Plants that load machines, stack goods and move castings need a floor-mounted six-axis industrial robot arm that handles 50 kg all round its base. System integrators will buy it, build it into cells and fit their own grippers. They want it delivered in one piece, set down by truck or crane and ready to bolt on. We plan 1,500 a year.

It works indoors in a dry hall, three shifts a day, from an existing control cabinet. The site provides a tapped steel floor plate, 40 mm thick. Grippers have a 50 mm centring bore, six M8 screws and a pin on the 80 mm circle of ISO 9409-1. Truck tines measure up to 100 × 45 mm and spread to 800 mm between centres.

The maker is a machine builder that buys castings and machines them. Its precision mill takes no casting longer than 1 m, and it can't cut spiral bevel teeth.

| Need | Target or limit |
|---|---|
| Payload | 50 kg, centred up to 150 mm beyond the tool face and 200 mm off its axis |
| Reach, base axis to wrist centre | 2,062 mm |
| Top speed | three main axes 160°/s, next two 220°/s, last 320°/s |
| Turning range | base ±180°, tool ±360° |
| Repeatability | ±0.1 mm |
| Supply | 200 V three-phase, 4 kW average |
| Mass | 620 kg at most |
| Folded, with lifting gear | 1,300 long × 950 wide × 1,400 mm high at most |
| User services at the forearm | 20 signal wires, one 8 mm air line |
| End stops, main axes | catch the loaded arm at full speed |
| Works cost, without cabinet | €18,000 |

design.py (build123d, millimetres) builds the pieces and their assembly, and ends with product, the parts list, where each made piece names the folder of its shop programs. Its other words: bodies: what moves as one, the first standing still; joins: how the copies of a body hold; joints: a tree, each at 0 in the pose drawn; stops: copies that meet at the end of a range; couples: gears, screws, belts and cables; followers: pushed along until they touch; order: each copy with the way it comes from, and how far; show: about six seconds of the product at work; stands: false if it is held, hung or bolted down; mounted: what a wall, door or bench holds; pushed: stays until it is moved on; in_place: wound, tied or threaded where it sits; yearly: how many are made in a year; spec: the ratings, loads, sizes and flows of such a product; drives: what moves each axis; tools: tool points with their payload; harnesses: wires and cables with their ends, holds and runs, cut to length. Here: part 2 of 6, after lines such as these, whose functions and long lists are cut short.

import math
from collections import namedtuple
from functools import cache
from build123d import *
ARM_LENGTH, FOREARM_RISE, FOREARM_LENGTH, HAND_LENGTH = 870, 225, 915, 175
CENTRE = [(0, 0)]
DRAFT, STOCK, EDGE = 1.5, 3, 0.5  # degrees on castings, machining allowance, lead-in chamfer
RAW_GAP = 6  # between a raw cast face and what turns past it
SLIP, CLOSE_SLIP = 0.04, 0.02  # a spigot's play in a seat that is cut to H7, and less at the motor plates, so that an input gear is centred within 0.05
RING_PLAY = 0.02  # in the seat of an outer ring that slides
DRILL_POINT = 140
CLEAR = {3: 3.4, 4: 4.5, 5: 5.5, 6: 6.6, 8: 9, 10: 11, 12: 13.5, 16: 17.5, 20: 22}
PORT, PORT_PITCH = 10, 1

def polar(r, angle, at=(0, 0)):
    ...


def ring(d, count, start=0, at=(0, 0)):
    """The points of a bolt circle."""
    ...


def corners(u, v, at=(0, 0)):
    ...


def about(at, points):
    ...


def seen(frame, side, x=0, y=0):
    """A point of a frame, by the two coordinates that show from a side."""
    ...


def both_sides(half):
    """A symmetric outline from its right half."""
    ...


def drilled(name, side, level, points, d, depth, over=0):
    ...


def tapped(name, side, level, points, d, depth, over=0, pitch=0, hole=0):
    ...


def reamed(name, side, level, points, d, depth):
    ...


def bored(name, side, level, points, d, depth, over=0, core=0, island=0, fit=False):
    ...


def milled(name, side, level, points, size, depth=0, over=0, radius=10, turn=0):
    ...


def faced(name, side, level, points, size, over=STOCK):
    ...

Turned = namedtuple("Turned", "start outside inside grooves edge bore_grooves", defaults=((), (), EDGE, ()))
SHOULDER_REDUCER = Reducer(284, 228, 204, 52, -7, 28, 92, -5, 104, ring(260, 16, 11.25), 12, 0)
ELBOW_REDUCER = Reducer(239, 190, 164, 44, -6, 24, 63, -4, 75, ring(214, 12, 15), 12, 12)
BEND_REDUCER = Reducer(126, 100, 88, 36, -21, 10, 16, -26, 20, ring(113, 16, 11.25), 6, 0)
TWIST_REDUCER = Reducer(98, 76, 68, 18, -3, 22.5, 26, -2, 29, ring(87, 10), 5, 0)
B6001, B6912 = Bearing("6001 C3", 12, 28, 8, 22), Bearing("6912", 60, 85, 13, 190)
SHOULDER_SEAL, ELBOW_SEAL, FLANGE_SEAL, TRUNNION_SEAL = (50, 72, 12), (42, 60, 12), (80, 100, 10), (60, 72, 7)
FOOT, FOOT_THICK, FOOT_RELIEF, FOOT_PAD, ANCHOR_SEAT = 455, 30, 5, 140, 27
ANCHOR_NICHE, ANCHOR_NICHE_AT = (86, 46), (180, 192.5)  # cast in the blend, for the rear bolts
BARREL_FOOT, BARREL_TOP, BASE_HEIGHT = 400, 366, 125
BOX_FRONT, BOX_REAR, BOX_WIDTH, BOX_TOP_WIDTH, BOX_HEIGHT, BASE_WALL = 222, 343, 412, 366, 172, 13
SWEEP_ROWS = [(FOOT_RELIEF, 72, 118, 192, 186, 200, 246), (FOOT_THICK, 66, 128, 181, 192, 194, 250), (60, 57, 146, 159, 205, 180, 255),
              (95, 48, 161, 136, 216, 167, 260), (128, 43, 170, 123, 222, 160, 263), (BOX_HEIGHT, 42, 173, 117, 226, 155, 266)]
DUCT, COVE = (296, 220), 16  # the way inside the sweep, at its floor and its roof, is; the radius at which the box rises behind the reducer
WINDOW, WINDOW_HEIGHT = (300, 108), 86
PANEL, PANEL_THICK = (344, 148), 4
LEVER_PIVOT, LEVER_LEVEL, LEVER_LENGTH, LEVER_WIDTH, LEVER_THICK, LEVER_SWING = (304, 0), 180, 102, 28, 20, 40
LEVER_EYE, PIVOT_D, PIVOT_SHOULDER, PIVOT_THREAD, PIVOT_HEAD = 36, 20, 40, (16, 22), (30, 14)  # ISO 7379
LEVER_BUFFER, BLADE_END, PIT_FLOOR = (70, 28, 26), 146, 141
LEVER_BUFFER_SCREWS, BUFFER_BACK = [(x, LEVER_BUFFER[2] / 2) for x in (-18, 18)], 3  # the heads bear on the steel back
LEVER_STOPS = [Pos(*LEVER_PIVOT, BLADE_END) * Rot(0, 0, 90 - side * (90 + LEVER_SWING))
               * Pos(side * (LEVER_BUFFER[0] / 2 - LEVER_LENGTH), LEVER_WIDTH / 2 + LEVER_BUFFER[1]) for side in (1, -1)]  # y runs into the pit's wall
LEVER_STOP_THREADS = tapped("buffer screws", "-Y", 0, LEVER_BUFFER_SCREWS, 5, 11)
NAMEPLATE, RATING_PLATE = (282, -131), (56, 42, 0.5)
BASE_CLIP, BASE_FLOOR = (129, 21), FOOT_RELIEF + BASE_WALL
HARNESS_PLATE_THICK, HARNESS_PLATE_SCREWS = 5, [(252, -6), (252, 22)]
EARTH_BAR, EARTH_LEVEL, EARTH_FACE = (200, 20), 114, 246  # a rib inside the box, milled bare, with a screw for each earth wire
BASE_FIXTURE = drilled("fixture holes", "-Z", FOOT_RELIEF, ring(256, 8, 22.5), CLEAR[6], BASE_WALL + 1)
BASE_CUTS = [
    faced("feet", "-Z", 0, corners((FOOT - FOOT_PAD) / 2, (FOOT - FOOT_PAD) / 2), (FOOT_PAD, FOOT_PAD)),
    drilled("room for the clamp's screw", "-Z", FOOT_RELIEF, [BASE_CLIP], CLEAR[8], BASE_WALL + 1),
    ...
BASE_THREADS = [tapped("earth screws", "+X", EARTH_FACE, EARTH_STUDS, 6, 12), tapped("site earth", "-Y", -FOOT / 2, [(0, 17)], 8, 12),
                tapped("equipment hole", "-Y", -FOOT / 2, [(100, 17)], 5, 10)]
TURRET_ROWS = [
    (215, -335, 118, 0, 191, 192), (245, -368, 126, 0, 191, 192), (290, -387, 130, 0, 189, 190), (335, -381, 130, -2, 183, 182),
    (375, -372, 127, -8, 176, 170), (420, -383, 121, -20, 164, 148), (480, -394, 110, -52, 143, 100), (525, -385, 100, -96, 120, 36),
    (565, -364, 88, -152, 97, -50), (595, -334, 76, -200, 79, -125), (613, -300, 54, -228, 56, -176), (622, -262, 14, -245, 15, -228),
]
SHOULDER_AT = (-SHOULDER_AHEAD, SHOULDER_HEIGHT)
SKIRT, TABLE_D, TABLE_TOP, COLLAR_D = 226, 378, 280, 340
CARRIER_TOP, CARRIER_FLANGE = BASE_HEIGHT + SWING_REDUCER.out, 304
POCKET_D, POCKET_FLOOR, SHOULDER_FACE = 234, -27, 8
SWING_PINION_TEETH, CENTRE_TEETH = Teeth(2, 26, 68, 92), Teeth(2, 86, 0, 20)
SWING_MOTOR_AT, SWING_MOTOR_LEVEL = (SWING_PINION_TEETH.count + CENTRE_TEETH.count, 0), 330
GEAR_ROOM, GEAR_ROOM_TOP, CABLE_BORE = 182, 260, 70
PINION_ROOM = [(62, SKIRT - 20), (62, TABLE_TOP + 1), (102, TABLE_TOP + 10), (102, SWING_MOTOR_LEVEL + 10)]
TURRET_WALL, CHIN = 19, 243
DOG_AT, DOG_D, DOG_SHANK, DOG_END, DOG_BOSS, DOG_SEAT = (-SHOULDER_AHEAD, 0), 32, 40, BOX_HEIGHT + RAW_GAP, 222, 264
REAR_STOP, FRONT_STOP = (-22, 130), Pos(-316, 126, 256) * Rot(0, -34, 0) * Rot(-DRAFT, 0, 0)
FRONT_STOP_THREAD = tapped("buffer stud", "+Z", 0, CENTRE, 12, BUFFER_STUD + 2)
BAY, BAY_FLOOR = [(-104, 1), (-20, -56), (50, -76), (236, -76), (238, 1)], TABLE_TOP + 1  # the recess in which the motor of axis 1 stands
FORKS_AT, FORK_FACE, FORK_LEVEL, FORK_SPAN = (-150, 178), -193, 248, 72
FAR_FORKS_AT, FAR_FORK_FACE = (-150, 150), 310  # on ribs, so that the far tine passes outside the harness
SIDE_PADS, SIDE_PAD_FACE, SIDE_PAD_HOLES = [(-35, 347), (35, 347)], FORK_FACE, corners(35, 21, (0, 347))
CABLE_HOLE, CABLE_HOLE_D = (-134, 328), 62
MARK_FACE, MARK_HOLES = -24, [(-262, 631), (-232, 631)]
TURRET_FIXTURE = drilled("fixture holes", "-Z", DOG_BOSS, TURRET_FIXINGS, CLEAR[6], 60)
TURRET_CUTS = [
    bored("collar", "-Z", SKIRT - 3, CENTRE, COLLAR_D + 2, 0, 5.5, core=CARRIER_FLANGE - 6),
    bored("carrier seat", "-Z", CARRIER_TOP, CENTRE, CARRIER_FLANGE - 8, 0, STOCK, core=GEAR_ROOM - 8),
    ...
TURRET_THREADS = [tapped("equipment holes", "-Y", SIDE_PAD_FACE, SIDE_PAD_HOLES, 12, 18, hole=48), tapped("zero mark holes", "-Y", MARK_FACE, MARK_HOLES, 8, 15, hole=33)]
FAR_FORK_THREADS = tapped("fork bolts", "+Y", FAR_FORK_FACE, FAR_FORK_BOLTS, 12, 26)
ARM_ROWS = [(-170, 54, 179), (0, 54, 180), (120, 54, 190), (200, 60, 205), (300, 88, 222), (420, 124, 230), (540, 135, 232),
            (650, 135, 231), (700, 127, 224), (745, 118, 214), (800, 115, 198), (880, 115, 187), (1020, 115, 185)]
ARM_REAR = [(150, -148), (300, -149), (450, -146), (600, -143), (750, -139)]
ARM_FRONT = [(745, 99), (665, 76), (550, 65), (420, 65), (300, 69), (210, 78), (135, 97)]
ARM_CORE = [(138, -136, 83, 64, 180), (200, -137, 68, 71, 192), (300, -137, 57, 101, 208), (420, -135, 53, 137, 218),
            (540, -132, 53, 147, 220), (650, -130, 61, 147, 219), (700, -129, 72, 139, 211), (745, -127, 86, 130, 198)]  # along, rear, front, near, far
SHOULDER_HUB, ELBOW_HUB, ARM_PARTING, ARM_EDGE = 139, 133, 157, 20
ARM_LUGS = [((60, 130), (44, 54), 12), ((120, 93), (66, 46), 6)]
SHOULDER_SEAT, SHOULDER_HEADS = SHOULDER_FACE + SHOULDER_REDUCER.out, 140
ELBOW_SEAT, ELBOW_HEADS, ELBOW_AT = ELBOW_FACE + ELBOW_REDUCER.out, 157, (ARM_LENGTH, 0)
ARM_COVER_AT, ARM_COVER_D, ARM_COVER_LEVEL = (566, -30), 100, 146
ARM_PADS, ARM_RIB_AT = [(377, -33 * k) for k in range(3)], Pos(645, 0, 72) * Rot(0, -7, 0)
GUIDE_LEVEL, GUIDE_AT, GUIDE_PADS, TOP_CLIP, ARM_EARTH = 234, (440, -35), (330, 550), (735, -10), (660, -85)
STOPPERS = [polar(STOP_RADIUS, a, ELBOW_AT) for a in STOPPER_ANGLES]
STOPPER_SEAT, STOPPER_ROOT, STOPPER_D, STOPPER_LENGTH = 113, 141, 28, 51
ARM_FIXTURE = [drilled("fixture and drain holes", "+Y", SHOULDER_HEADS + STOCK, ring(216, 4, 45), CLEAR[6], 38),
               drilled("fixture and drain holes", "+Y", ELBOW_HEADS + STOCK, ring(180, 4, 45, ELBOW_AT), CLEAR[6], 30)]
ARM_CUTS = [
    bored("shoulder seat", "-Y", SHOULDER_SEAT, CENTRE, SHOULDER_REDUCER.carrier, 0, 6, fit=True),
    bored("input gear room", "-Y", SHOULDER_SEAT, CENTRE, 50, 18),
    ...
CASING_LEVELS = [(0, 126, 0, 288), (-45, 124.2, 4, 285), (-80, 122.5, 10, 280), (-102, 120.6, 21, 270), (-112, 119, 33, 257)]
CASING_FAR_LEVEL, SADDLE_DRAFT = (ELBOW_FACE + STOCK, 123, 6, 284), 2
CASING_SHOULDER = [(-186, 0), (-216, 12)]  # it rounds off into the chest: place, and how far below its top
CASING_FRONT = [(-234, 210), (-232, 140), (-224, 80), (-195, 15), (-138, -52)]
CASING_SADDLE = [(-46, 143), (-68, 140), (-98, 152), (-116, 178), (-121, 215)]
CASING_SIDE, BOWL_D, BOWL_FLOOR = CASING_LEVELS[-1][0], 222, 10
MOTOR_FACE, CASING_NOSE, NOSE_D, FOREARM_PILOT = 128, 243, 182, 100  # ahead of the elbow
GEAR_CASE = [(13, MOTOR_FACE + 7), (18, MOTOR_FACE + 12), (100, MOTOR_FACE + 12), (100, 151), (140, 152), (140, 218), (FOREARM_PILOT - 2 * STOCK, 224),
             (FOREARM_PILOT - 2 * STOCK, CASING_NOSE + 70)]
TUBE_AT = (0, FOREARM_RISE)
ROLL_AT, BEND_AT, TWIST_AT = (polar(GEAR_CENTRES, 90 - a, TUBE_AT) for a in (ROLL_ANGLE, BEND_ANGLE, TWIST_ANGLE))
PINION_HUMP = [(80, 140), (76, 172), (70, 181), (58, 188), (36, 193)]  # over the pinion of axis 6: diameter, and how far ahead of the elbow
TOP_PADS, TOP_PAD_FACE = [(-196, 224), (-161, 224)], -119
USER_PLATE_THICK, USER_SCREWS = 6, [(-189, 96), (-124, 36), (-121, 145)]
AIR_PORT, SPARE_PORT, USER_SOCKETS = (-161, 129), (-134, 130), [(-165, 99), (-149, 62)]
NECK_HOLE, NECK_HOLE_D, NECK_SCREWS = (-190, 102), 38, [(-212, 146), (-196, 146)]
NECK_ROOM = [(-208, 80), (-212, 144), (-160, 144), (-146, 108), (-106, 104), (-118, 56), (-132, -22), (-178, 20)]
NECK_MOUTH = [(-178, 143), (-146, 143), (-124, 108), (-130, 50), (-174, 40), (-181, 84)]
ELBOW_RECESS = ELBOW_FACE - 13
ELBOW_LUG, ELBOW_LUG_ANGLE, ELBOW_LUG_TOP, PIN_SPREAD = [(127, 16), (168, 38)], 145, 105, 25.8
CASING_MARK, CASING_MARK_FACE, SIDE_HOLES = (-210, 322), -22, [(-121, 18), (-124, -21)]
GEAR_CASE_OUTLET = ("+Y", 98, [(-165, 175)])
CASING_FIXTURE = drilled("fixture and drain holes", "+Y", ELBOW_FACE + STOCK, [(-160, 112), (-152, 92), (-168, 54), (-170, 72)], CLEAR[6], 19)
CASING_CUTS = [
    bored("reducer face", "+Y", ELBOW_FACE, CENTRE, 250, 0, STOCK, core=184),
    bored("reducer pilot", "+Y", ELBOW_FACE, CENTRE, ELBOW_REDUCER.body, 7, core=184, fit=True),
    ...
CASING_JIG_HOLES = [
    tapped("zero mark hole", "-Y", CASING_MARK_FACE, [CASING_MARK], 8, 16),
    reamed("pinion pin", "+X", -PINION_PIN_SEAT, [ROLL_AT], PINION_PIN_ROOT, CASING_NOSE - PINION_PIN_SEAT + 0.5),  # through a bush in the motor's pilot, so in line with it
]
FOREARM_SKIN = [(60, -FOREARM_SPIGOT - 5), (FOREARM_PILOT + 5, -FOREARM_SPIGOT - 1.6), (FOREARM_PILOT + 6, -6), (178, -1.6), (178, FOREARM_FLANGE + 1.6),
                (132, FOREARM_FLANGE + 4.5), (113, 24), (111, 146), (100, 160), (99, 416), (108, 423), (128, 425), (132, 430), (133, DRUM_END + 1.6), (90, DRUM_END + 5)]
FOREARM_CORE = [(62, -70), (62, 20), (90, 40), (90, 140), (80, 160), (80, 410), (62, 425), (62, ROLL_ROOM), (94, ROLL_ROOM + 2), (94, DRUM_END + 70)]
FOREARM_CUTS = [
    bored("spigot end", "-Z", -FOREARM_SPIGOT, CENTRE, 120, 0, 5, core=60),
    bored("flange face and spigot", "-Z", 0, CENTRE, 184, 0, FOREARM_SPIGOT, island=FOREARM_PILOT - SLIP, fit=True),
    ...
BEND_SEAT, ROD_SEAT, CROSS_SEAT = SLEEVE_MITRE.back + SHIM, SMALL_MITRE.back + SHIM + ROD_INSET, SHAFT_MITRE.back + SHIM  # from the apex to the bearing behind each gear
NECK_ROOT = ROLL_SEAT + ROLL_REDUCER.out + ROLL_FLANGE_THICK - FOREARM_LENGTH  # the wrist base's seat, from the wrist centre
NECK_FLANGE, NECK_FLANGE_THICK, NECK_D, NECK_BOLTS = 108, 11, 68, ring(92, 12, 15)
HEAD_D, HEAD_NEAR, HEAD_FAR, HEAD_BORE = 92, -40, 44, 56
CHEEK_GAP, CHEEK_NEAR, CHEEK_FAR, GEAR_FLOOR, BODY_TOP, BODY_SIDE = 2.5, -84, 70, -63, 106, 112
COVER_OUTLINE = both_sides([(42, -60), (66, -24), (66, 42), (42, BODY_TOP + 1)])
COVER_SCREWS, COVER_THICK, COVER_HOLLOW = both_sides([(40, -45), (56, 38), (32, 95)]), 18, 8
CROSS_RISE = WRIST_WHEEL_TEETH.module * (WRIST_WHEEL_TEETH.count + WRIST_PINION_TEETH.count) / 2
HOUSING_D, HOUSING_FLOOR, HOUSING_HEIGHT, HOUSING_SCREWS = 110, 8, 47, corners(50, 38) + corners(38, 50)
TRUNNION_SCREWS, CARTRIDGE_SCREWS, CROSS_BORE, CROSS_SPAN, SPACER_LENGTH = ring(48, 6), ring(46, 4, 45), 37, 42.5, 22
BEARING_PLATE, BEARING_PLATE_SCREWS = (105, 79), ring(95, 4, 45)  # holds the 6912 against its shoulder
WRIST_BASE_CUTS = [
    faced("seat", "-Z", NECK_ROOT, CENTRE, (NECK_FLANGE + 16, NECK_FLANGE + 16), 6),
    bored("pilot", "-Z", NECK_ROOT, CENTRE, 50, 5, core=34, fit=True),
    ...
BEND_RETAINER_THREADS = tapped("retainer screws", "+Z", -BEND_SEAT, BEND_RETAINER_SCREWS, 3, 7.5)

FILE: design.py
WRIST_BODY_CUTS = [
    faced("cover face", "-Y", CHEEK_NEAR, [(0, 24)], (140, 180)),
    bored("wheel room", "-Y", GEAR_FLOOR, CENTRE, BEARING_PLATE[0] + 1, 0, GEAR_FLOOR - CHEEK_NEAR),
    bored("pinion room", "-Y", GEAR_FLOOR, [(0, CROSS_RISE)], 58, 0, GEAR_FLOOR - CHEEK_NEAR),
    bored("bearing seat", "-Y", GEAR_FLOOR, CENTRE, B6912.outside + RING_PLAY / 2, B6912.width, fit=True),
    bored("seal seat", "-Y", GEAR_FLOOR + B6912.width, CENTRE, TRUNNION_SEAL[1], 9, fit=True),
    bored("cartridge bore", "-Y", GEAR_FLOOR, [(0, CROSS_RISE)], CROSS_BORE, 55, fit=True),
    tapped("cartridge and plate screws", "-Y", GEAR_FLOOR, about((0, CROSS_RISE), CARTRIDGE_SCREWS) + BEARING_PLATE_SCREWS, 4, 10.5),
    tapped("cover screws", "-Y", CHEEK_NEAR, COVER_SCREWS, 6, 12),
    faced("reducer face", "+Y", CHEEK_FAR, CENTRE, (136, 136)),
    bored("reducer pilot", "+Y", CHEEK_FAR, CENTRE, BEND_REDUCER.body, 23.6, fit=True),
    tapped("reducer screws", "+Y", CHEEK_FAR, BEND_REDUCER.holes, 6, 17),
    milled("housing face", "+Z", BODY_TOP, [(0, 9)], (140, 132), over=5),
    bored("housing pilot", "+Z", BODY_TOP, CENTRE, 44, 31, fit=True),
    tapped("housing screws", "+Z", BODY_TOP, HOUSING_SCREWS, 6, 19),
]
WRIST_COVER_CUTS = [
    faced("joint face", "-Z", 0, [(0, 24)], (140, 180), 2),
    bored("screw pockets", "+Z", 6, COVER_SCREWS, 17, 0, COVER_THICK - 5),
    drilled("screw holes", "+Z", 6, COVER_SCREWS, CLEAR[6], 7),
    tapped("equipment holes", "+Z", COVER_THICK, both_sides([(30, 57)]), 4, 6),
    tapped("grease port", "+Z", COVER_THICK, [(0, 40)], PORT, 14, pitch=PORT_PITCH),
]
TWIST_HOUSING_CUTS = [
    faced("spigot end", "-Z", -4, CENTRE, (56, 56), 2),
    bored("seat and spigot", "-Z", 0, CENTRE, 166, 0, 4, island=44 - SLIP, fit=True),
    drilled("screw holes", "-Z", 0, HOUSING_SCREWS, CLEAR[6], 11),
    faced("rim", "+Z", HOUSING_HEIGHT, CENTRE, (HOUSING_D + 4, HOUSING_D + 4), 2),
    bored("reducer and seal bore", "+Z", HOUSING_HEIGHT, CENTRE, FLANGE_SEAL[1], HOUSING_HEIGHT - HOUSING_FLOOR, core=60, fit=True),
    bored("reducer pilot", "+Z", HOUSING_FLOOR, CENTRE, TWIST_REDUCER.body, 3.5, 3, fit=True),
    bored("input bore", "+Z", HOUSING_FLOOR - 3.5, CENTRE, CROSS_BORE, 9.5),
    bored("screw seats", "+Z", HOUSING_FLOOR, HOUSING_SCREWS, 14, 0, 2),
    tapped("reducer screws", "+Z", HOUSING_FLOOR, TWIST_REDUCER.holes, 5, 10),
]

# ---- Fork brackets
FORK_FOOT, FORK_EAR, FORK_WIDTH, FORK_POCKET, FORK_WALL, FORK_RISE = 20, 20, 46, (140, 80), 10, 66
FORK_EYE, FORK_EYE_THICK, FORK_EYE_HOLE = (112, 52), 20, 24
FORK_FOOT_CUTS = [drilled("bolt holes", "+Z", FORK_FOOT, ring(FORK_SPAN, 2), CLEAR[12], FORK_FOOT + 1)]

# ---- Rear panel, places as (y, z) from its middle
POWER_AT, SIGNAL_AT, USER_INLETS, AIR_IN_AT, BATTERY_AT, EARTH_AT = (-118, 0), (-58, 0), [(0, 36), (0, 0)], (0, -36), (88, 0), (-88, -40)
EARTH_LUG, LOCK_WASHER, STUD_WASHER = 0.8, (4.3, 8, 0.5), (6.4, 11, 0.7)  # each serrated washer lies under its lug, and bites into the metal
INLET_HOLE, INLET_SCREWS = (35, 86), corners(16, 51.5)  # heavy-duty housing, size 16 B
BATTERY_WINDOW, BATTERY_PLATE, BATTERY_SCREWS = (92, 84), (116, 104), corners(52, 46)
BOARD, BOARD_AT, BOARD_HOLES, BOARD_THICK, STANDOFF = (80, 38), (0, 20), corners(36, 15), 1.6, 8
PACK, PACK_AT, PACK_SCREWS = (54, 31, 16), (0, -21), [(-34, 0), (34, 0)]

# ---- Cable supports
SHEET = 3
CLIP_HEIGHT, CLIP_REACH, TRUNK_CLIP, LOOP_CLIP = 15.3, 21, 28, 22
TRAY_EDGE, TRAY_STEP, TRAY_RISE = 96, (188, 238), 35  # behind the motor of axis 1 the tray steps up, and ends in a hook under the wrapped lead
TRAY = [(-60, TRAY_EDGE), (TRAY_STEP[1], TRAY_EDGE), (TRAY_STEP[1], 156), (40, 296), (-60, 296)]
TRAY_FOLD = TRAY_EDGE - 2 * SHEET
TRAY_LIP, TRAY_LIP_AT, TRAY_HOOK = 22, 259, (-34, -6)
TRAY_SHELF = [(TRAY_STEP[0], TRAY_FOLD - 3 * SHEET), (TRAY_STEP[0], TRAY_HOOK[0]), (TRAY_LIP_AT, TRAY_HOOK[0]), (TRAY_LIP_AT, TRAY_HOOK[1]),
              (216, TRAY_HOOK[1]), (216, 12), (TRAY_STEP[1], 30), (TRAY_STEP[1], TRAY_FOLD - 3 * SHEET)]
# The wrap round the plug and the lead of axis 1: its middle line, and its gathered nose (x, y, z, diameter)
WRAP = [(193, -55, 398), (216, -47, 376), (227, -29, 354), (227, -4, 341), (221, 20, 336)]
WRAP_NOSE = [(176, -61, 408, 44), (158, -68, 417, 30), (136, -69, 425, 12)]
WRAP_D, WRAP_WALL, WRAP_SCREWS = 48, 1.5, [(220, 38), (230, 38)]
TWIST_FOOT, TWIST_HEAD = 72, 458  # the clamps on axis 1, one on the base and one in the turret, between which the harness twists
HARNESS_PLATE, HARNESS_LIP = [(-10, 30), (119, 30), (119, -16), (262, -16), (262, 32), (170, 70), (-10, 70)], (40, TWIST_FOOT + 8 - BASE_FLOOR)
HARNESS_PLATE_AT = Pos(10, CLIP_HEIGHT + 2 * HARNESS_PLATE_THICK, BASE_FLOOR) * Rot(0, 0, -90)  # where its lip turns up
POST, POSTS = (46, 28), [(-CLIP_HEIGHT, (-CLIP_REACH, TWIST_HEAD)), (-100, (-87, 410))]  # cast inside the turret's shell: face, clamp's screw
POST_THREADS = [tapped("clamp screw", "+Y", face, [at], 6, 14) for face, at in POSTS]
BAY_CLIP = (-76, -10, -20)  # keeps the harness, on its way to the tray, clear of the stretch that twists
BAY_THREAD = tapped("clamp screw", "+Z", BAY_FLOOR, [BAY_CLIP[:2]], 6, 12)
GUIDE = (250, 140)
NECK_BRACKET, NECK_CLIP = (32, 126), 114
# The bracket behind the wrist motors: an arm for the pouch, a shelf under the plugs, and behind them a frame to which their leads are clipped
SHELF_SPAN, SHELF_FOLD, SHELF_DEPTH = (4, 56), 144, 52
POUCH_BRACKET = [(SHELF_SPAN[0], SHELF_FOLD), (SHELF_SPAN[0], 136), (-9, 128), (-8, 92), (56, 78), (146, 154), (142, 198), (112, 198), (66, 138),
                 (SHELF_SPAN[1], 138), (SHELF_SPAN[1], SHELF_FOLD)]
LEAD_FRAME = [(SHELF_SPAN[1], SHELF_FOLD + 3 * SHEET), (SHELF_SPAN[1], 162), (112, 162), (128, 198), (103, 209), (86, 184), (76, 186), (101, 218), (61, 258),
              (46, 252), (35, 225), (44, 192), (36, 178), (SHELF_SPAN[0], 178), (SHELF_SPAN[0], SHELF_FOLD + 3 * SHEET)]
FRAME_WINDOW = [(50, 222), (62, 240), (75, 227), (62, 194), (55, 196)]
LEAD_CLIP, LEAD_CLIP_SCREW = (8, 6.5, 14), (85, 213, 10)
POUCH_CLIP, POUCH_FIXINGS = (62, 118, 120), [(119, 188), (133, 166)]
POUCH = [(106, 220), (148, 214), (162, 176), (156, 142), (133, 147), (104, 189)]
BULKHEAD_HOLE, FORK_CORNER = 20.5, 12
NECK_BEND = NECK_HOLE[1] + CLIP_HEIGHT + 2 * SHEET
NECK_FOOT = NECK_SCREWS[0][1] - NECK_BEND


def sheet_threads(points, d, thick=SHEET, pitch=0):
    return [tapped("threads", "+Z", thick, points, d, thick + 3, pitch=pitch)]


PANEL_CUTS = sheet_threads(about(POWER_AT, INLET_SCREWS) + about(SIGNAL_AT, INLET_SCREWS) + about(BATTERY_AT, BATTERY_SCREWS) + [EARTH_AT], 4, PANEL_THICK)
BATTERY_PLATE_CUTS = sheet_threads(about(BOARD_AT, BOARD_HOLES) + about(PACK_AT, PACK_SCREWS), 3)
TRAY_CUTS = [tapped("wrap screws", "+Z", TRAY_RISE + SHEET, WRAP_SCREWS, 3, SHEET + 3)]
POUCH_BRACKET_CUTS = sheet_threads(POUCH_FIXINGS, 3)
HARNESS_PLATE_CUTS = sheet_threads([seen(HARNESS_PLATE_AT.inverse(), "+Z", *BASE_CLIP)], 6, HARNESS_PLATE_THICK)
HARNESS_PLATE_CUTS += [tapped("clamp screw", "+X", 2 * HARNESS_PLATE_THICK, [(CLIP_REACH - HARNESS_PLATE_AT.position.X, TWIST_FOOT - BASE_FLOOR)], 6, 8)]
USER_PLATE_CUTS = sheet_threads([SPARE_PORT], 8, USER_PLATE_THICK)
NECK_BRACKET_CUTS = [drilled("clamp screw", "+X", 2 * SHEET, [(5, NECK_CLIP)], CLEAR[6], SHEET + 1)]
BLADE_DEPTH = LEVER_LEVEL - BLADE_END
STOP_LEVER_CUTS = [
    milled("step", "-Z", 0, CENTRE, (2 * (LEVER_LENGTH - LEVER_BUFFER[0]), 60), over=BLADE_DEPTH),
    reamed("pivot", "+Z", LEVER_THICK, CENTRE, PIVOT_D, LEVER_THICK + 1),
    drilled("plating hole", "+Z", LEVER_THICK, [(-40, 0)], 6, LEVER_THICK + BLADE_DEPTH + 1),
]


# ======== Modelling helpers


def spot(side, level, point=(0, 0)):
    """The plane at a point of a side: its normal points out, its x runs along the point's first coordinate."""
    axis = "XYZ".index(side[1])
    origin = [*point[:axis], level, *point[axis:]]
    return Plane(tuple(origin), (0, 1, 0) if axis == 0 else (1, 0, 0), tuple(float(side[0] + "1") * (k == axis) for k in range(3)))


def spots(side, level, points):
    return [spot(side, level, p).location for p in points]


def spun(profile, at=Plane.XY):
    """A solid of revolution from (diameter, z) corners."""
    corner = [(d / 2, 0, z) for k, (d, z) in enumerate(profile) if (d, z) != profile[k - 1]]
    return at.location * Solid.revolve(Face(Wire.make_polygon(corner)), 360, Axis.Z)


def solid_of(skin, at=Plane.XY):
    """The same, filled to the axis."""
    return spun([(0, skin[0][1]), *skin, (0, skin[-1][1])], at)


def contour(start, steps, edge, way):
    """The corners of a stepped outside (way 1) or bore (way -1), each free edge chamfered."""
    points = []
    for k, (d, end) in enumerate(steps):
        before, after = (min(edge, max(way * (d - steps[j][0]) / 4, 0)) if 0 <= j < len(steps) else edge for j in (k - 1, k + 1))
        points += [(d - 2 * way * before, start), (d, start + before), (d, end - after), (d - 2 * way * after, end)]
        start = end
    return [p for k, p in enumerate(points) if k == 0 or p != points[k - 1]]


def turned(shape):
    end = shape.outside[-1][1]
    bore = contour(shape.start, shape.inside, shape.edge, -1) if shape.inside else [(0, shape.start), (0, end)]
    with BuildPart() as piece:
        add(spun(contour(shape.start, shape.outside, shape.edge, 1) + bore[::-1]))
        for d, z0, z1 in shape.grooves:
            add(sleeve(d + 20, d, z0, z1), mode=Mode.SUBTRACT)
        for d, z0, z1 in shape.bore_grooves:
            add(sleeve(d, 0, z0, z1), mode=Mode.SUBTRACT)
    return piece.part


def sleeve(outside, inside, z0, z1, at=Plane.XY):
    return spun([(inside, z0), (outside, z0), (outside, z1), (inside, z1)], at)


def pilot_drill(cut):
    return {"tap": round((cut.size - cut.pitch) * 20) / 20, "ream": cut.size - 0.2}.get(cut.kind, cut.size)


def drill_tip(d):
    return d / 2 / math.tan(math.radians(DRILL_POINT / 2))


def has_lead_in(cut):
    return cut.kind == "seat" and not cut.over


def cutter(cut):
    """What one feature takes away, below z = 0 and up to its stock."""
    top = cut.over + 0.2 * bool(cut.over)
    if has_lead_in(cut):
        return solid_of([(cut.size, -cut.depth), (cut.size, -EDGE), (cut.size + 2 * EDGE, 0)])
    if cut.kind in ("bore", "seat", "back"):
        return sleeve(cut.size, cut.island, -cut.depth, top)
    if cut.kind in ("pocket", "face"):
        with BuildPart() as pocket:
            with BuildSketch(Plane.XY.offset(-cut.depth)):
                if 2 * cut.radius >= min(cut.size):
                    SlotOverall(max(cut.size), min(cut.size), rotation=90 * (cut.size[1] > cut.size[0]))
                elif cut.radius:
                    RectangleRounded(*cut.size, cut.radius)
                else:
                    Rectangle(*cut.size)
            extrude(amount=cut.depth + top)
        return pocket.part.solid()
    d, deep = pilot_drill(cut), cut.drilled or cut.depth
    return spun([(0, top), (cut.size, top), (cut.size, -cut.depth), (d, -cut.depth), (d, -deep), (0, -deep - drill_tip(d))])


def apart(a, b):
    return max(*(a.min - b.max), *(b.min - a.max)) > 0.1


def machine(cuts):
    """Takes the features off the part that is being built; those that lie apart go in one pass."""
    left = []
    for cut in cuts:
        tool = Rot(0, 0, cut.turn) * cutter(cut)
        left += [(copy, copy.bounding_box()) for copy in (place * tool for place in spots(cut.side, cut.level, cut.points))]
    while left:
        now, later = [], []
        for tool, box in left:
            (now if all(apart(box, other) for _, other in now) else later).append((tool, box))
        add([tool for tool, _ in now], mode=Mode.SUBTRACT, clean=False)
        left = later


def outline(points, radius=0):
    """A sketch through corners, rounded."""
    area = sum(a[0] * b[1] - a[1] * b[0] for a, b in zip(points, [*points[1:], points[0]]))
    with BuildSketch() as sketch:
        Polygon(*(points if area > 0 else points[::-1]), align=None)
        if radius:
            fillet(sketch.vertices(), radius)
    return sketch.sketch


def pad(side, root, top, at, size, radius, edge=0):
    """A cast pad with round corners and draft, from its root to its top."""
    height = abs(top - root)
    lean = height * math.tan(math.radians(DRAFT))
    with BuildPart() as boss:
        with BuildSketch(spot(side, root, at)):
            RectangleRounded(*size, radius)
        with BuildSketch(spot(side, top, at)):
            RectangleRounded(size[0] - 2 * lean, size[1] - 2 * lean, max(radius - lean, 1))
        loft(ruled=True)
        if edge:
            fillet(boss.faces().sort_by(Axis((0, 0, 0), spot(side, 0).z_dir))[-1].edges(), edge)
    return boss.part


def block(near, far, at, size, radius, edge=0, parting=0):
    """A cast block that is drafted both ways from a parting plane across y."""
    with BuildPart() as lump:
        add(pad("-Y", parting, near, at, size, radius, edge))
        add(pad("+Y", parting, far, at, size, radius, edge))
    return lump.part


def cone(side, root, top, at, d, slope=DRAFT):
    """A round boss or pocket, d across at its root and drafted toward its top."""
    height = abs(top - root)
    return solid_of([(d, 0), (d - 2 * height * math.tan(math.radians(slope)), height)], spot(side, root, at))


def eased(rows, count):
    """Rows at even steps, on curves that pass through the given ones and never overshoot them."""
    steps = [math.hypot(b[0] - a[0], max(abs(v - u) for u, v in zip(a[1:], b[1:]))) for a, b in zip(rows, rows[1:])]
    rates = [[(v - u) / h for u, v in zip(a, b)] for a, b, h in zip(rows, rows[1:], steps)]
    slopes = [rates[0], *([2 * p * q / (p + q) if p * q > 0 else 0 for p, q in zip(a, b)] for a, b in zip(rates, rates[1:])), rates[-1]]
    out = []
    for i in range(count):
        s, k = i * sum(steps) / (count - 1), 0
        while k < len(steps) - 1 and s > steps[k]:
            s, k = s - steps[k], k + 1
        t, h = s / steps[k], steps[k]
        out.append([(1 + 2 * t) * (1 - t) ** 2 * a + t * (1 - t) ** 2 * h * p + t * t * (3 - 2 * t) * b + t * t * (t - 1) * h * q
                    for a, b, p, q in zip(rows[k], rows[k + 1], slopes[k], slopes[k + 1])])
    return out


# ======== Castings: each has a skin, a room that its core leaves, and machined features


def box_side(z):
    return (BOX_WIDTH + (BOX_TOP_WIDTH - BOX_WIDTH) * (z - FOOT_RELIEF) / (BOX_HEIGHT - FOOT_RELIEF)) / 2


def sweep_section(z, angle, waist_x, waist_y, shoulder_x, shoulder_y, join):
    """The outline of the box and its sweep at a height; it begins just inside the barrel."""
    barrel = (BARREL_FOOT + (BARREL_TOP - BARREL_FOOT) * (z - FOOT_THICK) / (BASE_HEIGHT - FOOT_THICK)) / 2
    rear = BOX_REAR + 5.8 - (z - FOOT_RELIEF) * math.tan(math.radians(DRAFT))
    points = [Vector(x, y, z) for x, y in (polar(barrel - 1, angle), (waist_x, waist_y), (shoulder_x, shoulder_y), (join, box_side(z)), (rear, box_side(z)))]
    ways = [Vector(polar(40, angle - 78)), Vector(52, 0)]
    side = [Edge.make_spline(points[:4], ways, parameters=[0, 0.8, 2, 3], scale=False), Edge.make_line(*points[3:])]
    return Wire([*side, *(edge.mirror(Plane.XZ) for edge in side), *(Edge.make_line(p, (p.X, -p.Y, z)) for p in points[::4])])


def connector_box():
    """The box and its sweep from the barrel, in one body."""
    with BuildPart() as box:
        add(Solid.make_loft([sweep_section(*row) for row in eased(SWEEP_ROWS, 9)]))
        fillet([edge for edge in box.edges().group_by(Axis.Z)[-1] if abs(edge.center().Y) > 1], 6)
        with BuildSketch(Plane.XZ) as cove:
            with Locations((0, BASE_HEIGHT - 2)):
                Rectangle(BOX_FRONT, BOX_HEIGHT, align=Align.MIN)
            add(outline([(BOX_FRONT, BASE_HEIGHT - 2), (BOX_FRONT + 6, BASE_HEIGHT + BOX_HEIGHT - 2), (BOX_FRONT, BASE_HEIGHT + BOX_HEIGHT - 2)]))
            fillet(cove.vertices().group_by(Axis.Y)[0].sort_by(Axis.X)[-1], COVE)
        revolve(axis=Axis.Z, mode=Mode.SUBTRACT)
    return box.part


def box_room():
    """The inside of the box and of the sweep."""
    front, rear = BOX_FRONT + BASE_WALL, BOX_REAR - BASE_WALL - 4
    with BuildPart() as room:
        for z, less in ((BASE_FLOOR, 0), (BOX_HEIGHT - BASE_WALL, 7)):
            with BuildSketch(spot("+Z", z, ((front + rear) / 2, 0))):
                RectangleRounded(rear - front - less, 2 * (box_side(z) - BASE_WALL), 26)
        loft()
        fillet(room.edges().group_by(Axis.Z)[-1], 6)
        for z, width in zip((BASE_FLOOR, BASE_HEIGHT - 24), DUCT):
            with BuildSketch(spot("+Z", z, (190, 0))):
                RectangleRounded(150 + (width - DUCT[1]) / 2, width, 12)
        loft()
    return room.part


def stop_pit():
    """The fan in which the lever's blade swings, open toward the turret."""
    end = LEVER_BUFFER[0] / 2 + 5
    half = [seen(LEVER_STOPS[0], "+Z", *p) for p in ((end, -52), (end, -STOCK), (-end, -STOCK), (-end, -72))]
    return outline([*half, (LEVER_PIVOT[0] - LEVER_LENGTH - 25, 0), *((x, -y) for x, y in reversed(half))], 4)


@cache
def base_skin():
    with BuildPart() as skin:
        add(pad("+Z", FOOT_RELIEF, FOOT_THICK, (0, 0), (FOOT, FOOT), 24, 3))
        add(solid_of([(BARREL_FOOT + 14, FOOT_THICK - 1), (BARREL_FOOT + 4, FOOT_THICK + 2), (BARREL_FOOT - 2, FOOT_THICK + 8), (BARREL_TOP, BASE_HEIGHT + STOCK)]))
        add(connector_box())
        with BuildSketch(Plane.XY.offset(FOOT_THICK)):
            with Locations([(ANCHOR_NICHE_AT[0], side * ANCHOR_NICHE_AT[1]) for side in (-1, 1)]):
                SlotOverall(*ANCHOR_NICHE)
        extrude(amount=BASE_HEIGHT, taper=-DRAFT, mode=Mode.SUBTRACT)
        add(pad("+Z", FOOT_THICK - 1, 108, (-172, 0), (84, 220), 10, 5))  # front buttress
        add(pad("+Z", BOX_HEIGHT - 1, LEVER_LEVEL + STOCK, LEVER_PIVOT, (44, 42), 16))
        extrude(Pos(0, 0, PIT_FLOOR) * stop_pit(), BOX_HEIGHT + 1 - PIT_FLOOR, taper=-DRAFT, mode=Mode.SUBTRACT)
        add(pad("+Z", BOX_HEIGHT - 1, BOX_HEIGHT + 3, NAMEPLATE, (74, 58), 4))
        add(pad("-Z", BOX_HEIGHT + 4, BOX_HEIGHT + 1, NAMEPLATE, (62, 46), 2), mode=Mode.SUBTRACT)
        add([pad("-Z", FOOT_RELIEF, -STOCK, p, (FOOT_PAD - 2, FOOT_PAD - 2), 23) for p in BASE_CUTS[0].points])
    return skin.part


@cache
def base_room():
    floor = BASE_FLOOR
    with BuildPart() as room:
        add(solid_of([(232, -25), (236, FOOT_RELIEF), (236, floor), (372, floor), (344, BASE_HEIGHT - 30), (284, BASE_HEIGHT - 30), (280, BASE_HEIGHT + 30)]))
        add(box_room())
        add(pad("-X", BOX_REAR + 10, BOX_REAR - 24, (0, WINDOW_HEIGHT), WINDOW, 10))
        add(pad("+Z", PIT_FLOOR - BASE_WALL, BOX_HEIGHT, (272, 0), (108, 230), 12), mode=Mode.SUBTRACT)  # under the stop's pit
        add(pad("+X", BOX_FRONT + BASE_WALL, EARTH_FACE + STOCK, (0, EARTH_LEVEL + 8), (EARTH_BAR[0], EARTH_BAR[1] + 16), 8), mode=Mode.SUBTRACT)
    return room.part


def make_base():
    with BuildPart() as base:
        add(base_skin())
        add(base_room(), mode=Mode.SUBTRACT)
        machine([BASE_FIXTURE, *BASE_CUTS, *BASE_THREADS])
        add([stop * at * cutter(LEVER_STOP_THREADS) for stop in LEVER_STOPS for at in spots("-Y", 0, LEVER_BUFFER_SCREWS)], mode=Mode.SUBTRACT, clean=False)
    return base.part


def turret_shell(rows, count):
    """The turret's near half, lofted upward: a square-nosed front lobe that swells into the round skirt."""
    wires = []
    for z, front, lobe, crest_x, crest, rear in eased(rows, count):
        nose = [(front + along * (crest_x - front), -out * lobe - swell * (crest - lobe), z)
                for along, out, swell in ((0, 0, 0), (0.012, 0.5, 0), (0.06, 0.87, 0), (0.18, 0.99, 0), (0.45, 1, 0.05), (0.72, 1, 0.48), (1, 1, 1))]
        tail = [(crest_x + (rear - crest_x) * u, -crest * v, z) for u, v in (polar(1, 60), polar(1, 30), (1, 0))]
        side = Edge.make_spline([Vector(p) for p in nose + tail], parameters=[0, 6, 11, 16, 25, 35, 45, 55, 65, 75])
        wires.append(Wire([side, Edge.make_line(tail[-1], nose[0])]))
    return Solid.make_loft(wires)


def wedge(z, slope, rise):
    """All that lies above (rise 1) or below (-1) a level that falls away from the parting plane by the draft."""
    lean = 400 * math.tan(math.radians(slope))
    with BuildPart() as beyond:
        with BuildSketch(Plane.YZ):
            add(outline([(-400, z - rise * lean), (0, z), (400, z - rise * lean), (400, z + rise * 500), (-400, z + rise * 500)]))
        extrude(amount=500, both=True)
    return beyond.part


@cache
def turret_table():
    with BuildPart() as table:
        with BuildSketch(Plane.XY.offset(SKIRT - 10)):
            Circle(TABLE_D / 2)
            add(outline([(-330, 0), (0, 0), polar(TABLE_D / 2, 125)]))
            split(bisect_by=Plane.XZ, keep=Keep.BOTTOM)
        extrude(amount=100)
        add(wedge(TABLE_TOP, DRAFT, 1), mode=Mode.SUBTRACT)
    return table.part


@cache
def swing_motor_boss():
    height = SWING_MOTOR_LEVEL + 5 - SKIRT - 14
    return block(-66, 66, (SWING_MOTOR_AT[0], SWING_MOTOR_LEVEL + 5 - height / 2), (136, height), 8, 5)


def buffer_seat():
    """The table's front corner, bevelled for the buffer of axis 2."""
    with BuildPart() as seat:
        add(pad("+Y", 0, 168, (-270, 251), (176, 56), 4))
        split(bisect_by=Plane(FRONT_STOP), keep=Keep.BOTTOM)
    return seat.part


@cache
def turret_skin():
    with BuildPart() as skin:
        add(turret_shell(TURRET_ROWS, 26))
        add(turret_table())
        add(cone("+Y", 0, SHOULDER_FACE + STOCK, SHOULDER_AT, SHOULDER_REDUCER.flange - 2))
        add([pad("-Y", 0, FORK_FACE - STOCK, (x, FORK_LEVEL + 5), (116, 50), 14) for x in FORKS_AT])
        add([pad("+Y", 0, FAR_FORK_FACE, (x, FORK_LEVEL), (120, 54), 14) for x in FAR_FORKS_AT])
        add(wedge(SKIRT - 2, DRAFT, -1), mode=Mode.SUBTRACT)
        add(sleeve(COLLAR_D, 0, SKIRT - 10, SKIRT + 10) - wedge(SKIRT - 8.5, 1.2, -1))
        with BuildSketch(Plane.XZ.offset(200)):  # the chin stands clear of the connector box
            add(outline([(-440, 200), (-440, 320), (-404, 320), (-372, CHIN + 5), (-225, CHIN + 5), (-195, 200)], 12))
        with BuildSketch(Plane.XZ):
            add(outline([(-440, 195), (-440, 315), (-409, 315), (-377, CHIN), (-230, CHIN), (-200, 195)], 12))
        with BuildSketch(Plane.XZ.offset(-200)):
            add(outline([(-440, 200), (-440, 320), (-404, 320), (-372, CHIN + 5), (-225, CHIN + 5), (-195, 200)], 12))
        loft(ruled=True, mode=Mode.SUBTRACT)
        add([buffer_seat(), block(-36, 36, (DOG_AT[0], DOG_BOSS + 20), (76, 40), 6)])
        add([pad("-Y", -150, SIDE_PAD_FACE, p, (32, 78), 10, 1.5) for p in SIDE_PADS])
        add(block(MARK_FACE - 4, SHOULDER_FACE - 1, (-255, 624), (82, 42), 6, 2))  # zero mark lug
        add(pad("+Y", MARK_FACE - 20, MARK_FACE, (-247, 636), (54, 30), 4), mode=Mode.SUBTRACT)
        add(pad("-Y", 0, -52, (-104, 574), (36, 40), 4))
        add(swing_motor_boss())
        add(cone("+Y", -150, POCKET_FLOOR - STOCK, SHOULDER_AT, POCKET_D + 2), mode=Mode.SUBTRACT)
        add(solid_of([(93, -40), (91, 0), (92, 20)], spot("+Y", 0, SHOULDER_AT)), mode=Mode.SUBTRACT)
    return skin.part


@cache
def turret_room():
    w = TURRET_WALL
    inside = [(max(z - w / 2, BAY_FLOOR), front + w, lobe - w, x, crest - w, rear - w) for z, front, lobe, x, crest, rear in TURRET_ROWS[2:-2]]
    with BuildPart() as room:
        add(Pos(0, 1, 0) * turret_shell(inside, 16))
        with BuildSketch(Plane.XY.offset(BAY_FLOOR)):
            add(outline(BAY))
        extrude(amount=320)
        add([swing_motor_boss(), cone("-Y", 10, -170, SHOULDER_AT, SHOULDER_REDUCER.flange + 6, 3)], mode=Mode.SUBTRACT)
        add(cone("-Y", -80, -175, CABLE_HOLE, CABLE_HOLE_D + 3))
        add([pad("-Y", face, -175, (x + 10, z), POST, 8) for face, (x, z) in POSTS], mode=Mode.SUBTRACT)
        add(solid_of([(GEAR_ROOM - 8, SKIRT - 20), (GEAR_ROOM - 8, GEAR_ROOM_TOP), (CABLE_BORE - 6, GEAR_ROOM_TOP), (CABLE_BORE - 6, TABLE_TOP + 5)]))
        add(sleeve(CARRIER_FLANGE - 6, 0, SKIRT - 20, CARRIER_TOP - STOCK))
        add(solid_of(PINION_ROOM, spot("+Z", 0, SWING_MOTOR_AT)))
    return room.part

def make_turret():
    with BuildPart() as turret:
        add(turret_skin())
        add(turret_room(), mode=Mode.SUBTRACT)
        machine([TURRET_FIXTURE, *TURRET_CUTS, *TURRET_THREADS, FAR_FORK_THREADS, *POST_THREADS, BAY_THREAD])
        add(FRONT_STOP * cutter(FRONT_STOP_THREAD), mode=Mode.SUBTRACT, clean=False)
    return turret.part


def arm_side(y):
    """The arm's side outline at y: straight behind, scooped in front to clear the folded forearm."""
    less = abs(y - ARM_PARTING) * math.tan(math.radians(DRAFT)) - 2

    def at(*points):
        return [Vector(x, y, z) for x, z in points]

    def way(angle):
        return Vector(1, 0, 0).rotate(Axis.Y, -angle)

    shoulder = at(*(polar(SHOULDER_HUB - less, a) for a in (70, 180, 266)))
    elbow = at(*(polar(ELBOW_HUB - less, a, ELBOW_AT) for a in (-87, 0, 106)))
    rear = Edge.make_spline([shoulder[2], *at(*((x, z + less) for x, z in ARM_REAR)), elbow[0]], [way(-4), way(3)])
    front = Edge.make_spline([elbow[2], *at(*((x, z - less) for x, z in ARM_FRONT)), shoulder[0]], [way(196), way(160)])
    return Wire([Edge.make_three_point_arc(*shoulder), rear, Edge.make_three_point_arc(*elbow), front])


def arm_body():
    rows = eased(ARM_ROWS, 20)
    with BuildPart() as body:
        for z in (-200, 200):
            with BuildSketch(Plane.XY.offset(z)):
                with BuildLine():
                    near = Spline(*((x, y) for x, y, _ in rows))
                    far = Spline(*((x, y) for x, _, y in rows))
                    Line(near @ 0, far @ 0)
                    Line(near @ 1, far @ 1)
                make_face()
        loft(ruled=True)
        add(Solid.make_loft([arm_side(y) for y in (30, ARM_PARTING, 250)], ruled=True), mode=Mode.INTERSECT)
        fillet(body.faces().sort_by(SortBy.AREA)[-2:].edges(), ARM_EDGE)
    return body.part


@cache
def arm_skin():
    with BuildPart() as skin:
        add(arm_body())
        add([pad("-Y", 80 + 2 * k, 56 + 2 * k, *lug) for k, lug in enumerate(ARM_LUGS)])  # zero mark lugs
        add([pad("-Y", 122, 109, p, (16, 26), 5) for p in ARM_PADS])
        add(ARM_RIB_AT * block(146, 200, (0, 0), (130, 18), 7, 3, ARM_PARTING))
        add(pad("-Y", 128, STOPPER_SEAT + 1.5, (760, -82), (70, 68), 18))
        add([pad("-Y", ARM_PARTING - 10, STOPPER_SEAT - STOCK, p, (58, 56), 24) for p in STOPPERS])
        add([pad("+Y", 205, GUIDE_LEVEL + STOCK, (x, GUIDE_AT[1]), (28, 100), 10) for x in GUIDE_PADS])
        add([cone("+Y", 208, GUIDE_LEVEL + STOCK, p, 30) for p in (TOP_CLIP, ARM_EARTH)])
        add(cone("-Y", SHOULDER_SEAT - 6, 36, (0, 0), SHOULDER_REDUCER.body + 2 * RAW_GAP, -DRAFT), mode=Mode.SUBTRACT)
        add(cone("-Y", ELBOW_SEAT - 6, 96, ELBOW_AT, ELBOW_REDUCER.body + 2 * RAW_GAP, -DRAFT), mode=Mode.SUBTRACT)
        add(cone("-Y", 230, SHOULDER_HEADS + STOCK, (0, 0), 250, 4), mode=Mode.SUBTRACT)
        add(cone("-Y", 240, ELBOW_HEADS + STOCK, ELBOW_AT, 214, 5), mode=Mode.SUBTRACT)
        add(cone("+Y", 125, ARM_COVER_LEVEL - STOCK, ARM_COVER_AT, ARM_COVER_D + 34, 38), mode=Mode.SUBTRACT)
    return skin.part


@cache
def arm_room():
    with BuildPart() as room:
        for x, rear, front, near, far in eased(ARM_CORE, 16):
            with BuildSketch(spot("+X", x, ((near + far) / 2, (rear + front) / 2))):
                RectangleRounded(far - near, front - rear, 14)
        loft()
        add(cone("+Y", 130, ARM_COVER_LEVEL + 15, ARM_COVER_AT, ARM_COVER_D + 50, 30), mode=Mode.SUBTRACT)
        add(cone("+Y", 120, 168, STOPPERS[0], 56), mode=Mode.SUBTRACT)
        add(cone("-Y", ARM_PARTING + 8, 105, ARM_COVER_AT, 68))
        add(pad("+Y", ARM_PARTING + 20, 265, GUIDE_AT, (150, 70), 30))
    return room.part


def make_lower_arm():
    with BuildPart() as arm:
        add(arm_skin())
        add(arm_room(), mode=Mode.SUBTRACT)
        machine(ARM_FIXTURE + ARM_CUTS)
    return arm.part


def casing_section(y, radius, front, top):
    """The casing's side outline: round shoulder, chest, round bowl, and the saddle under the wrist motors."""
    fade, edge = (0.7, 0.9, 1, 0.9, 0.5, 0.3, 0.14), abs(y) * math.tan(math.radians(SADDLE_DRAFT))
    chest = [(x + front * f, z + edge * (z < 0)) for (x, z), f in zip([(x, top - drop) for x, drop in CASING_SHOULDER] + CASING_FRONT, fade)]
    saddle = [(x - edge * (k > 1), z - edge * (k < 3)) for k, (x, z) in enumerate(CASING_SADDLE)]
    chin, tail, nape, corner = polar(radius, 238), polar(radius, 340), polar(radius, 100), (saddle[-1][0], chest[0][1])

    def at(*points):
        return [Vector(x, y, z) for x, z in points]

    return Wire([Edge.make_spline(at(*chest, chin), parameters=[0, 0.45, 1.2, 2.2, 3.1, 4.1, 5.2, 6.3]), Edge.make_three_point_arc(*at(chin, tail, nape)),
                 Edge.make_line(*at(nape, saddle[0])), Edge.make_spline(at(*saddle), parameters=[0, 2, 5, 8, 11.5]),
                 Edge.make_line(*at(saddle[-1], corner)), Edge.make_line(*at(corner, chest[0]))])


def elbow_lug():
    """The stop lug, drafted from the parting plane."""
    with BuildPart() as lug:
        with BuildSketch(Plane.XZ):
            add(outline([(r, way * half) for way in (1, -1) for r, half in ELBOW_LUG[::way]], 6), rotation=ELBOW_LUG_ANGLE)
        extrude(amount=ELBOW_LUG_TOP + STOCK, dir=(0, 1, 0), taper=DRAFT)
    return lug.part


@cache
def casing_skin():
    with BuildPart() as skin:
        add(Solid.make_loft([casing_section(*level) for level in eased(CASING_LEVELS, 7)]))
        add(Solid.make_loft([casing_section(*level) for level in (CASING_LEVELS[0], CASING_FAR_LEVEL)]))
        add(solid_of([(NOSE_D + 8, MOTOR_FACE + 4), (NOSE_D + 2, 222), (NOSE_D, 226), (NOSE_D, CASING_NOSE + 1.6), (FOREARM_PILOT - 10, CASING_NOSE + 6)], spot("-X", 0, TUBE_AT)))
        add(block(-14, 100, (-144, FOREARM_RISE - 1), (44, 202), 17, 13))  # seats of the far motors
        add(pad("-Y", 0, CASING_SIDE + 1, (-141, FOREARM_RISE), (38, 102), 14, 7))  # and of the near one
        add(pad("-Y", -20, CASING_SIDE + 9, (-165, 255), (76, 66), 20, 12))  # the gear case's cheek, above the pads
        add(solid_of(PINION_HUMP, spot("-X", 0, TWIST_AT)))
        add(cone("+Y", 0, GEAR_CASE_OUTLET[1] + 1, GEAR_CASE_OUTLET[2][0], 34))
        add(block(CASING_MARK_FACE - 4, -CASING_MARK_FACE, (CASING_MARK[0], 314), (48, 44), 6, 3))  # zero mark lug
        add(pad("+Y", CASING_MARK_FACE - 6, CASING_MARK_FACE, (CASING_MARK[0], 330), (15, 32), 3), mode=Mode.SUBTRACT)
        add(elbow_lug())
        add([pad("-Y", -85, TOP_PAD_FACE - STOCK, p, (28, 78), 13) for p in TOP_PADS])
        add([pad("+Y", TOP_PAD_FACE - 5, TOP_PAD_FACE + 3, (x, z - 10), (34, 6), 2) for x, z in TOP_PADS], mode=Mode.SUBTRACT)
        for y, grow in ((CASING_SIDE - 1, 0), (BOWL_FLOOR - STOCK, -4)):  # the bowl, open toward the wrist motors
            with BuildSketch(Plane.XZ.offset(-y)):
                with BuildLine():
                    r = BOWL_D / 2 + grow
                    ThreePointArc(polar(r, 158), polar(r, 270), polar(r, 15))
                    Polyline(polar(r, 15), (160, 42 - grow), (-36 - grow, 172), polar(r, 158))
                make_face()
        loft(mode=Mode.SUBTRACT)
        add([cone("-Y", 70, 5, (0, 0), 79), cone("-Y", 70, ELBOW_RECESS, (0, 0), ELBOW_REDUCER.body - 5)], mode=Mode.SUBTRACT)
    return skin.part


@cache
def casing_room():
    with BuildPart() as room:
        add(solid_of(GEAR_CASE, spot("-X", 0, TUBE_AT)))
        add(pad("-X", -153, -194, (-59, FOREARM_RISE - 14), (70, 102), 24))
        with BuildSketch(Plane.XZ.offset(-48)):
            add(outline(NECK_ROOM, 9))
        with BuildSketch(Plane.XZ.offset(-CASING_SIDE - 14)):
            add(outline([(max(x, -196), z) for x, z in NECK_ROOM], 9))
        loft()
        with BuildSketch(Plane.XZ.offset(60)):
            add(outline(NECK_MOUTH, 12))
        extrude(amount=80)
        add(pad("+X", -130, -60, (-70, 70), (48, 52), 14))  # cable window to the bowl
    return room.part


def casing_notch():
    """Room in the saddle for the motor of axis 4."""
    return block(-20, 100, (-32, 170), (186, 104), 6)


def make_elbow_casing():
    with BuildPart() as casing:
        add(casing_skin())
        add([casing_room(), casing_notch()], mode=Mode.SUBTRACT)
        machine([CASING_FIXTURE, *CASING_CUTS, *CASING_JIG_HOLES])
    return casing.part


@cache
def forearm_skin():
    with BuildPart() as skin:
        add(solid_of(FOREARM_SKIN))
        add(block(-36, 36, (47, 56), (26, 84), 4, 2))  # equipment pad
        add([pad("-Y", -40, -65, (x, 446), (14, 16), 3) for x in (-25, 25)])
        add([pad("-Y", -30, top, (x, 412), (9, 26), 3) for x, top in ((12, -53), (26, -48))])
    return skin.part


def forearm_room():
    return solid_of(FOREARM_CORE)


def make_forearm():
    with BuildPart() as forearm:
        add(forearm_skin())
        add(forearm_room(), mode=Mode.SUBTRACT)
        machine(FOREARM_CUTS)
    return forearm.part


@cache
def wrist_base_skin():
    top = NECK_ROOT + NECK_FLANGE_THICK
    with BuildPart() as skin:
        add(solid_of([(HEAD_D - 2.4, HEAD_NEAR - STOCK), (HEAD_D, 0), (HEAD_D - 2.4, HEAD_FAR + STOCK)], spot("+Y", 0)))
        add(spun([(0, NECK_ROOT - 7.8), (NECK_FLANGE, NECK_ROOT - 1.5), (NECK_FLANGE, top + 1), (NECK_D + 8, top + 3), (NECK_D, top + 9), (NECK_D, -10), (0, -10)]))
        add(block(-9, 9, (NECK_FLANGE / 2 - 2, NECK_ROOT + 3), (16, 9), 2))  # zero mark lug
    return skin.part


def wrist_base_room():
    return solid_of([(36, NECK_ROOT - 40), (36, 4 - BEND_SEAT), (50, 6 - BEND_SEAT), (50, HEAD_D)])


def make_wrist_base():
    with BuildPart() as base:
        add(wrist_base_skin())
        add(wrist_base_room(), mode=Mode.SUBTRACT)
        machine([*WRIST_BASE_CUTS, BEND_RETAINER_THREADS])
    return base.part


@cache
def wrist_body_skin():
    with BuildPart() as skin:
        with BuildSketch(Plane.XZ):
            add(outline([(x + math.copysign(2, x), z + math.copysign(2, z)) for x, z in COVER_OUTLINE], 14))
        extrude(amount=STOCK - CHEEK_NEAR, taper=DRAFT)
        add(cone("+Y", 0, CHEEK_FAR + STOCK, (0, 0), BEND_REDUCER.flange + 7))
        add(block(-BODY_SIDE / 2 - 1, CHEEK_FAR - 6, (0, BODY_TOP / 2 + 11), (BODY_SIDE + 3, BODY_TOP - 14), 5))
        add(pad("+Y", 0, CHEEK_FAR - 8, (60, 72), (28, 24), 4))  # zero mark lug on the far cheek
    return skin.part


@cache
def wrist_body_room():
    """The gap between the cheeks, in which the wrist base swings 125 degrees each way."""
    with BuildPart() as room:
        with BuildSketch(Plane.XZ.offset(-HEAD_FAR - CHEEK_GAP)):
            add(outline([(-90, -90), (90, -90), (90, 108), (0, 45), (-90, 108)]))
            Circle(HEAD_D / 2 + CHEEK_GAP)
        extrude(amount=HEAD_FAR - HEAD_NEAR + 2 * CHEEK_GAP)
    return room.part


def make_wrist_body():
    with BuildPart() as body:
        add(wrist_body_skin())
        add(wrist_body_room(), mode=Mode.SUBTRACT)
        machine(WRIST_BODY_CUTS)
    return body.part


@cache
def wrist_cover_skin():
    with BuildPart() as skin:
        for z, less in ((-2, 0.35), (COVER_HOLLOW, 0), (COVER_THICK, 7)):
            with BuildSketch(Plane.XY.offset(z)):
                add(outline([(x - math.copysign(less, x) * abs(x) / 66, y - less * (y - 24) / 83) for x, y in COVER_OUTLINE], 12))
        loft(ruled=True)
        split(bisect_by=Plane(Pos(0, -22, COVER_THICK) * Rot(6, 0, 0)), keep=Keep.BOTTOM)  # the face falls away at the chin
        add(pad("+Z", COVER_THICK - 1, COVER_THICK + 1.5, (0, 18), (42, 12), 5))
        add(pad("+Z", -3, COVER_HOLLOW, (0, 28), (52, 126), 22, 3), mode=Mode.SUBTRACT)
    return skin.part


def make_wrist_cover():
    with BuildPart() as cover:
        add(wrist_cover_skin())
        machine(WRIST_COVER_CUTS)
    return cover.part


@cache
def twist_housing_skin():
    with BuildPart() as skin:
        add(pad("+Z", -2, HOUSING_FLOOR + 2, (0, 0), (BODY_SIDE, BODY_SIDE), 8))
        add(cone("+Z", HOUSING_FLOOR, HOUSING_HEIGHT + 2, (0, 0), HOUSING_D + 1))
        add(cone("-Z", -2, -6, (0, 0), 50))
        add(cone("-Z", HOUSING_HEIGHT + 3, HOUSING_FLOOR + 2, (0, 0), FLANGE_SEAL[1] - 4), mode=Mode.SUBTRACT)
    return skin.part


def make_twist_housing():
    with BuildPart() as housing:
        add(twist_housing_skin())
        machine(TWIST_HOUSING_CUTS)
    return housing.part


# ======== Gears, shafts and turned pieces

Gear = namedtuple("Gear", "teeth blank key")


def gear(teeth, bore, key, before=(), after=(), recesses=()):
    """A spur gear's blank: the hub's steps before and after its teeth, and recesses (diameter, depth) in its end, the deepest first."""
    steps = [*before, (teeth.module * (teeth.count + 2), teeth.end), *after]
    end = steps[-1][1]
    return Gear(teeth, Turned(0, steps, list(zip([bore, *(d for d, _ in recesses)], [*(end - depth for _, depth in recesses), end]))), key)


CENTRE_GEAR = gear(CENTRE_TEETH, 84, None, recesses=[(116, 7)])
CENTRE_GEAR_SCREWS = ring(102, 6)
CENTRE_GEAR_CUTS = [drilled("screw holes", "-Z", 0, CENTRE_GEAR_SCREWS, CLEAR[6], 14)]
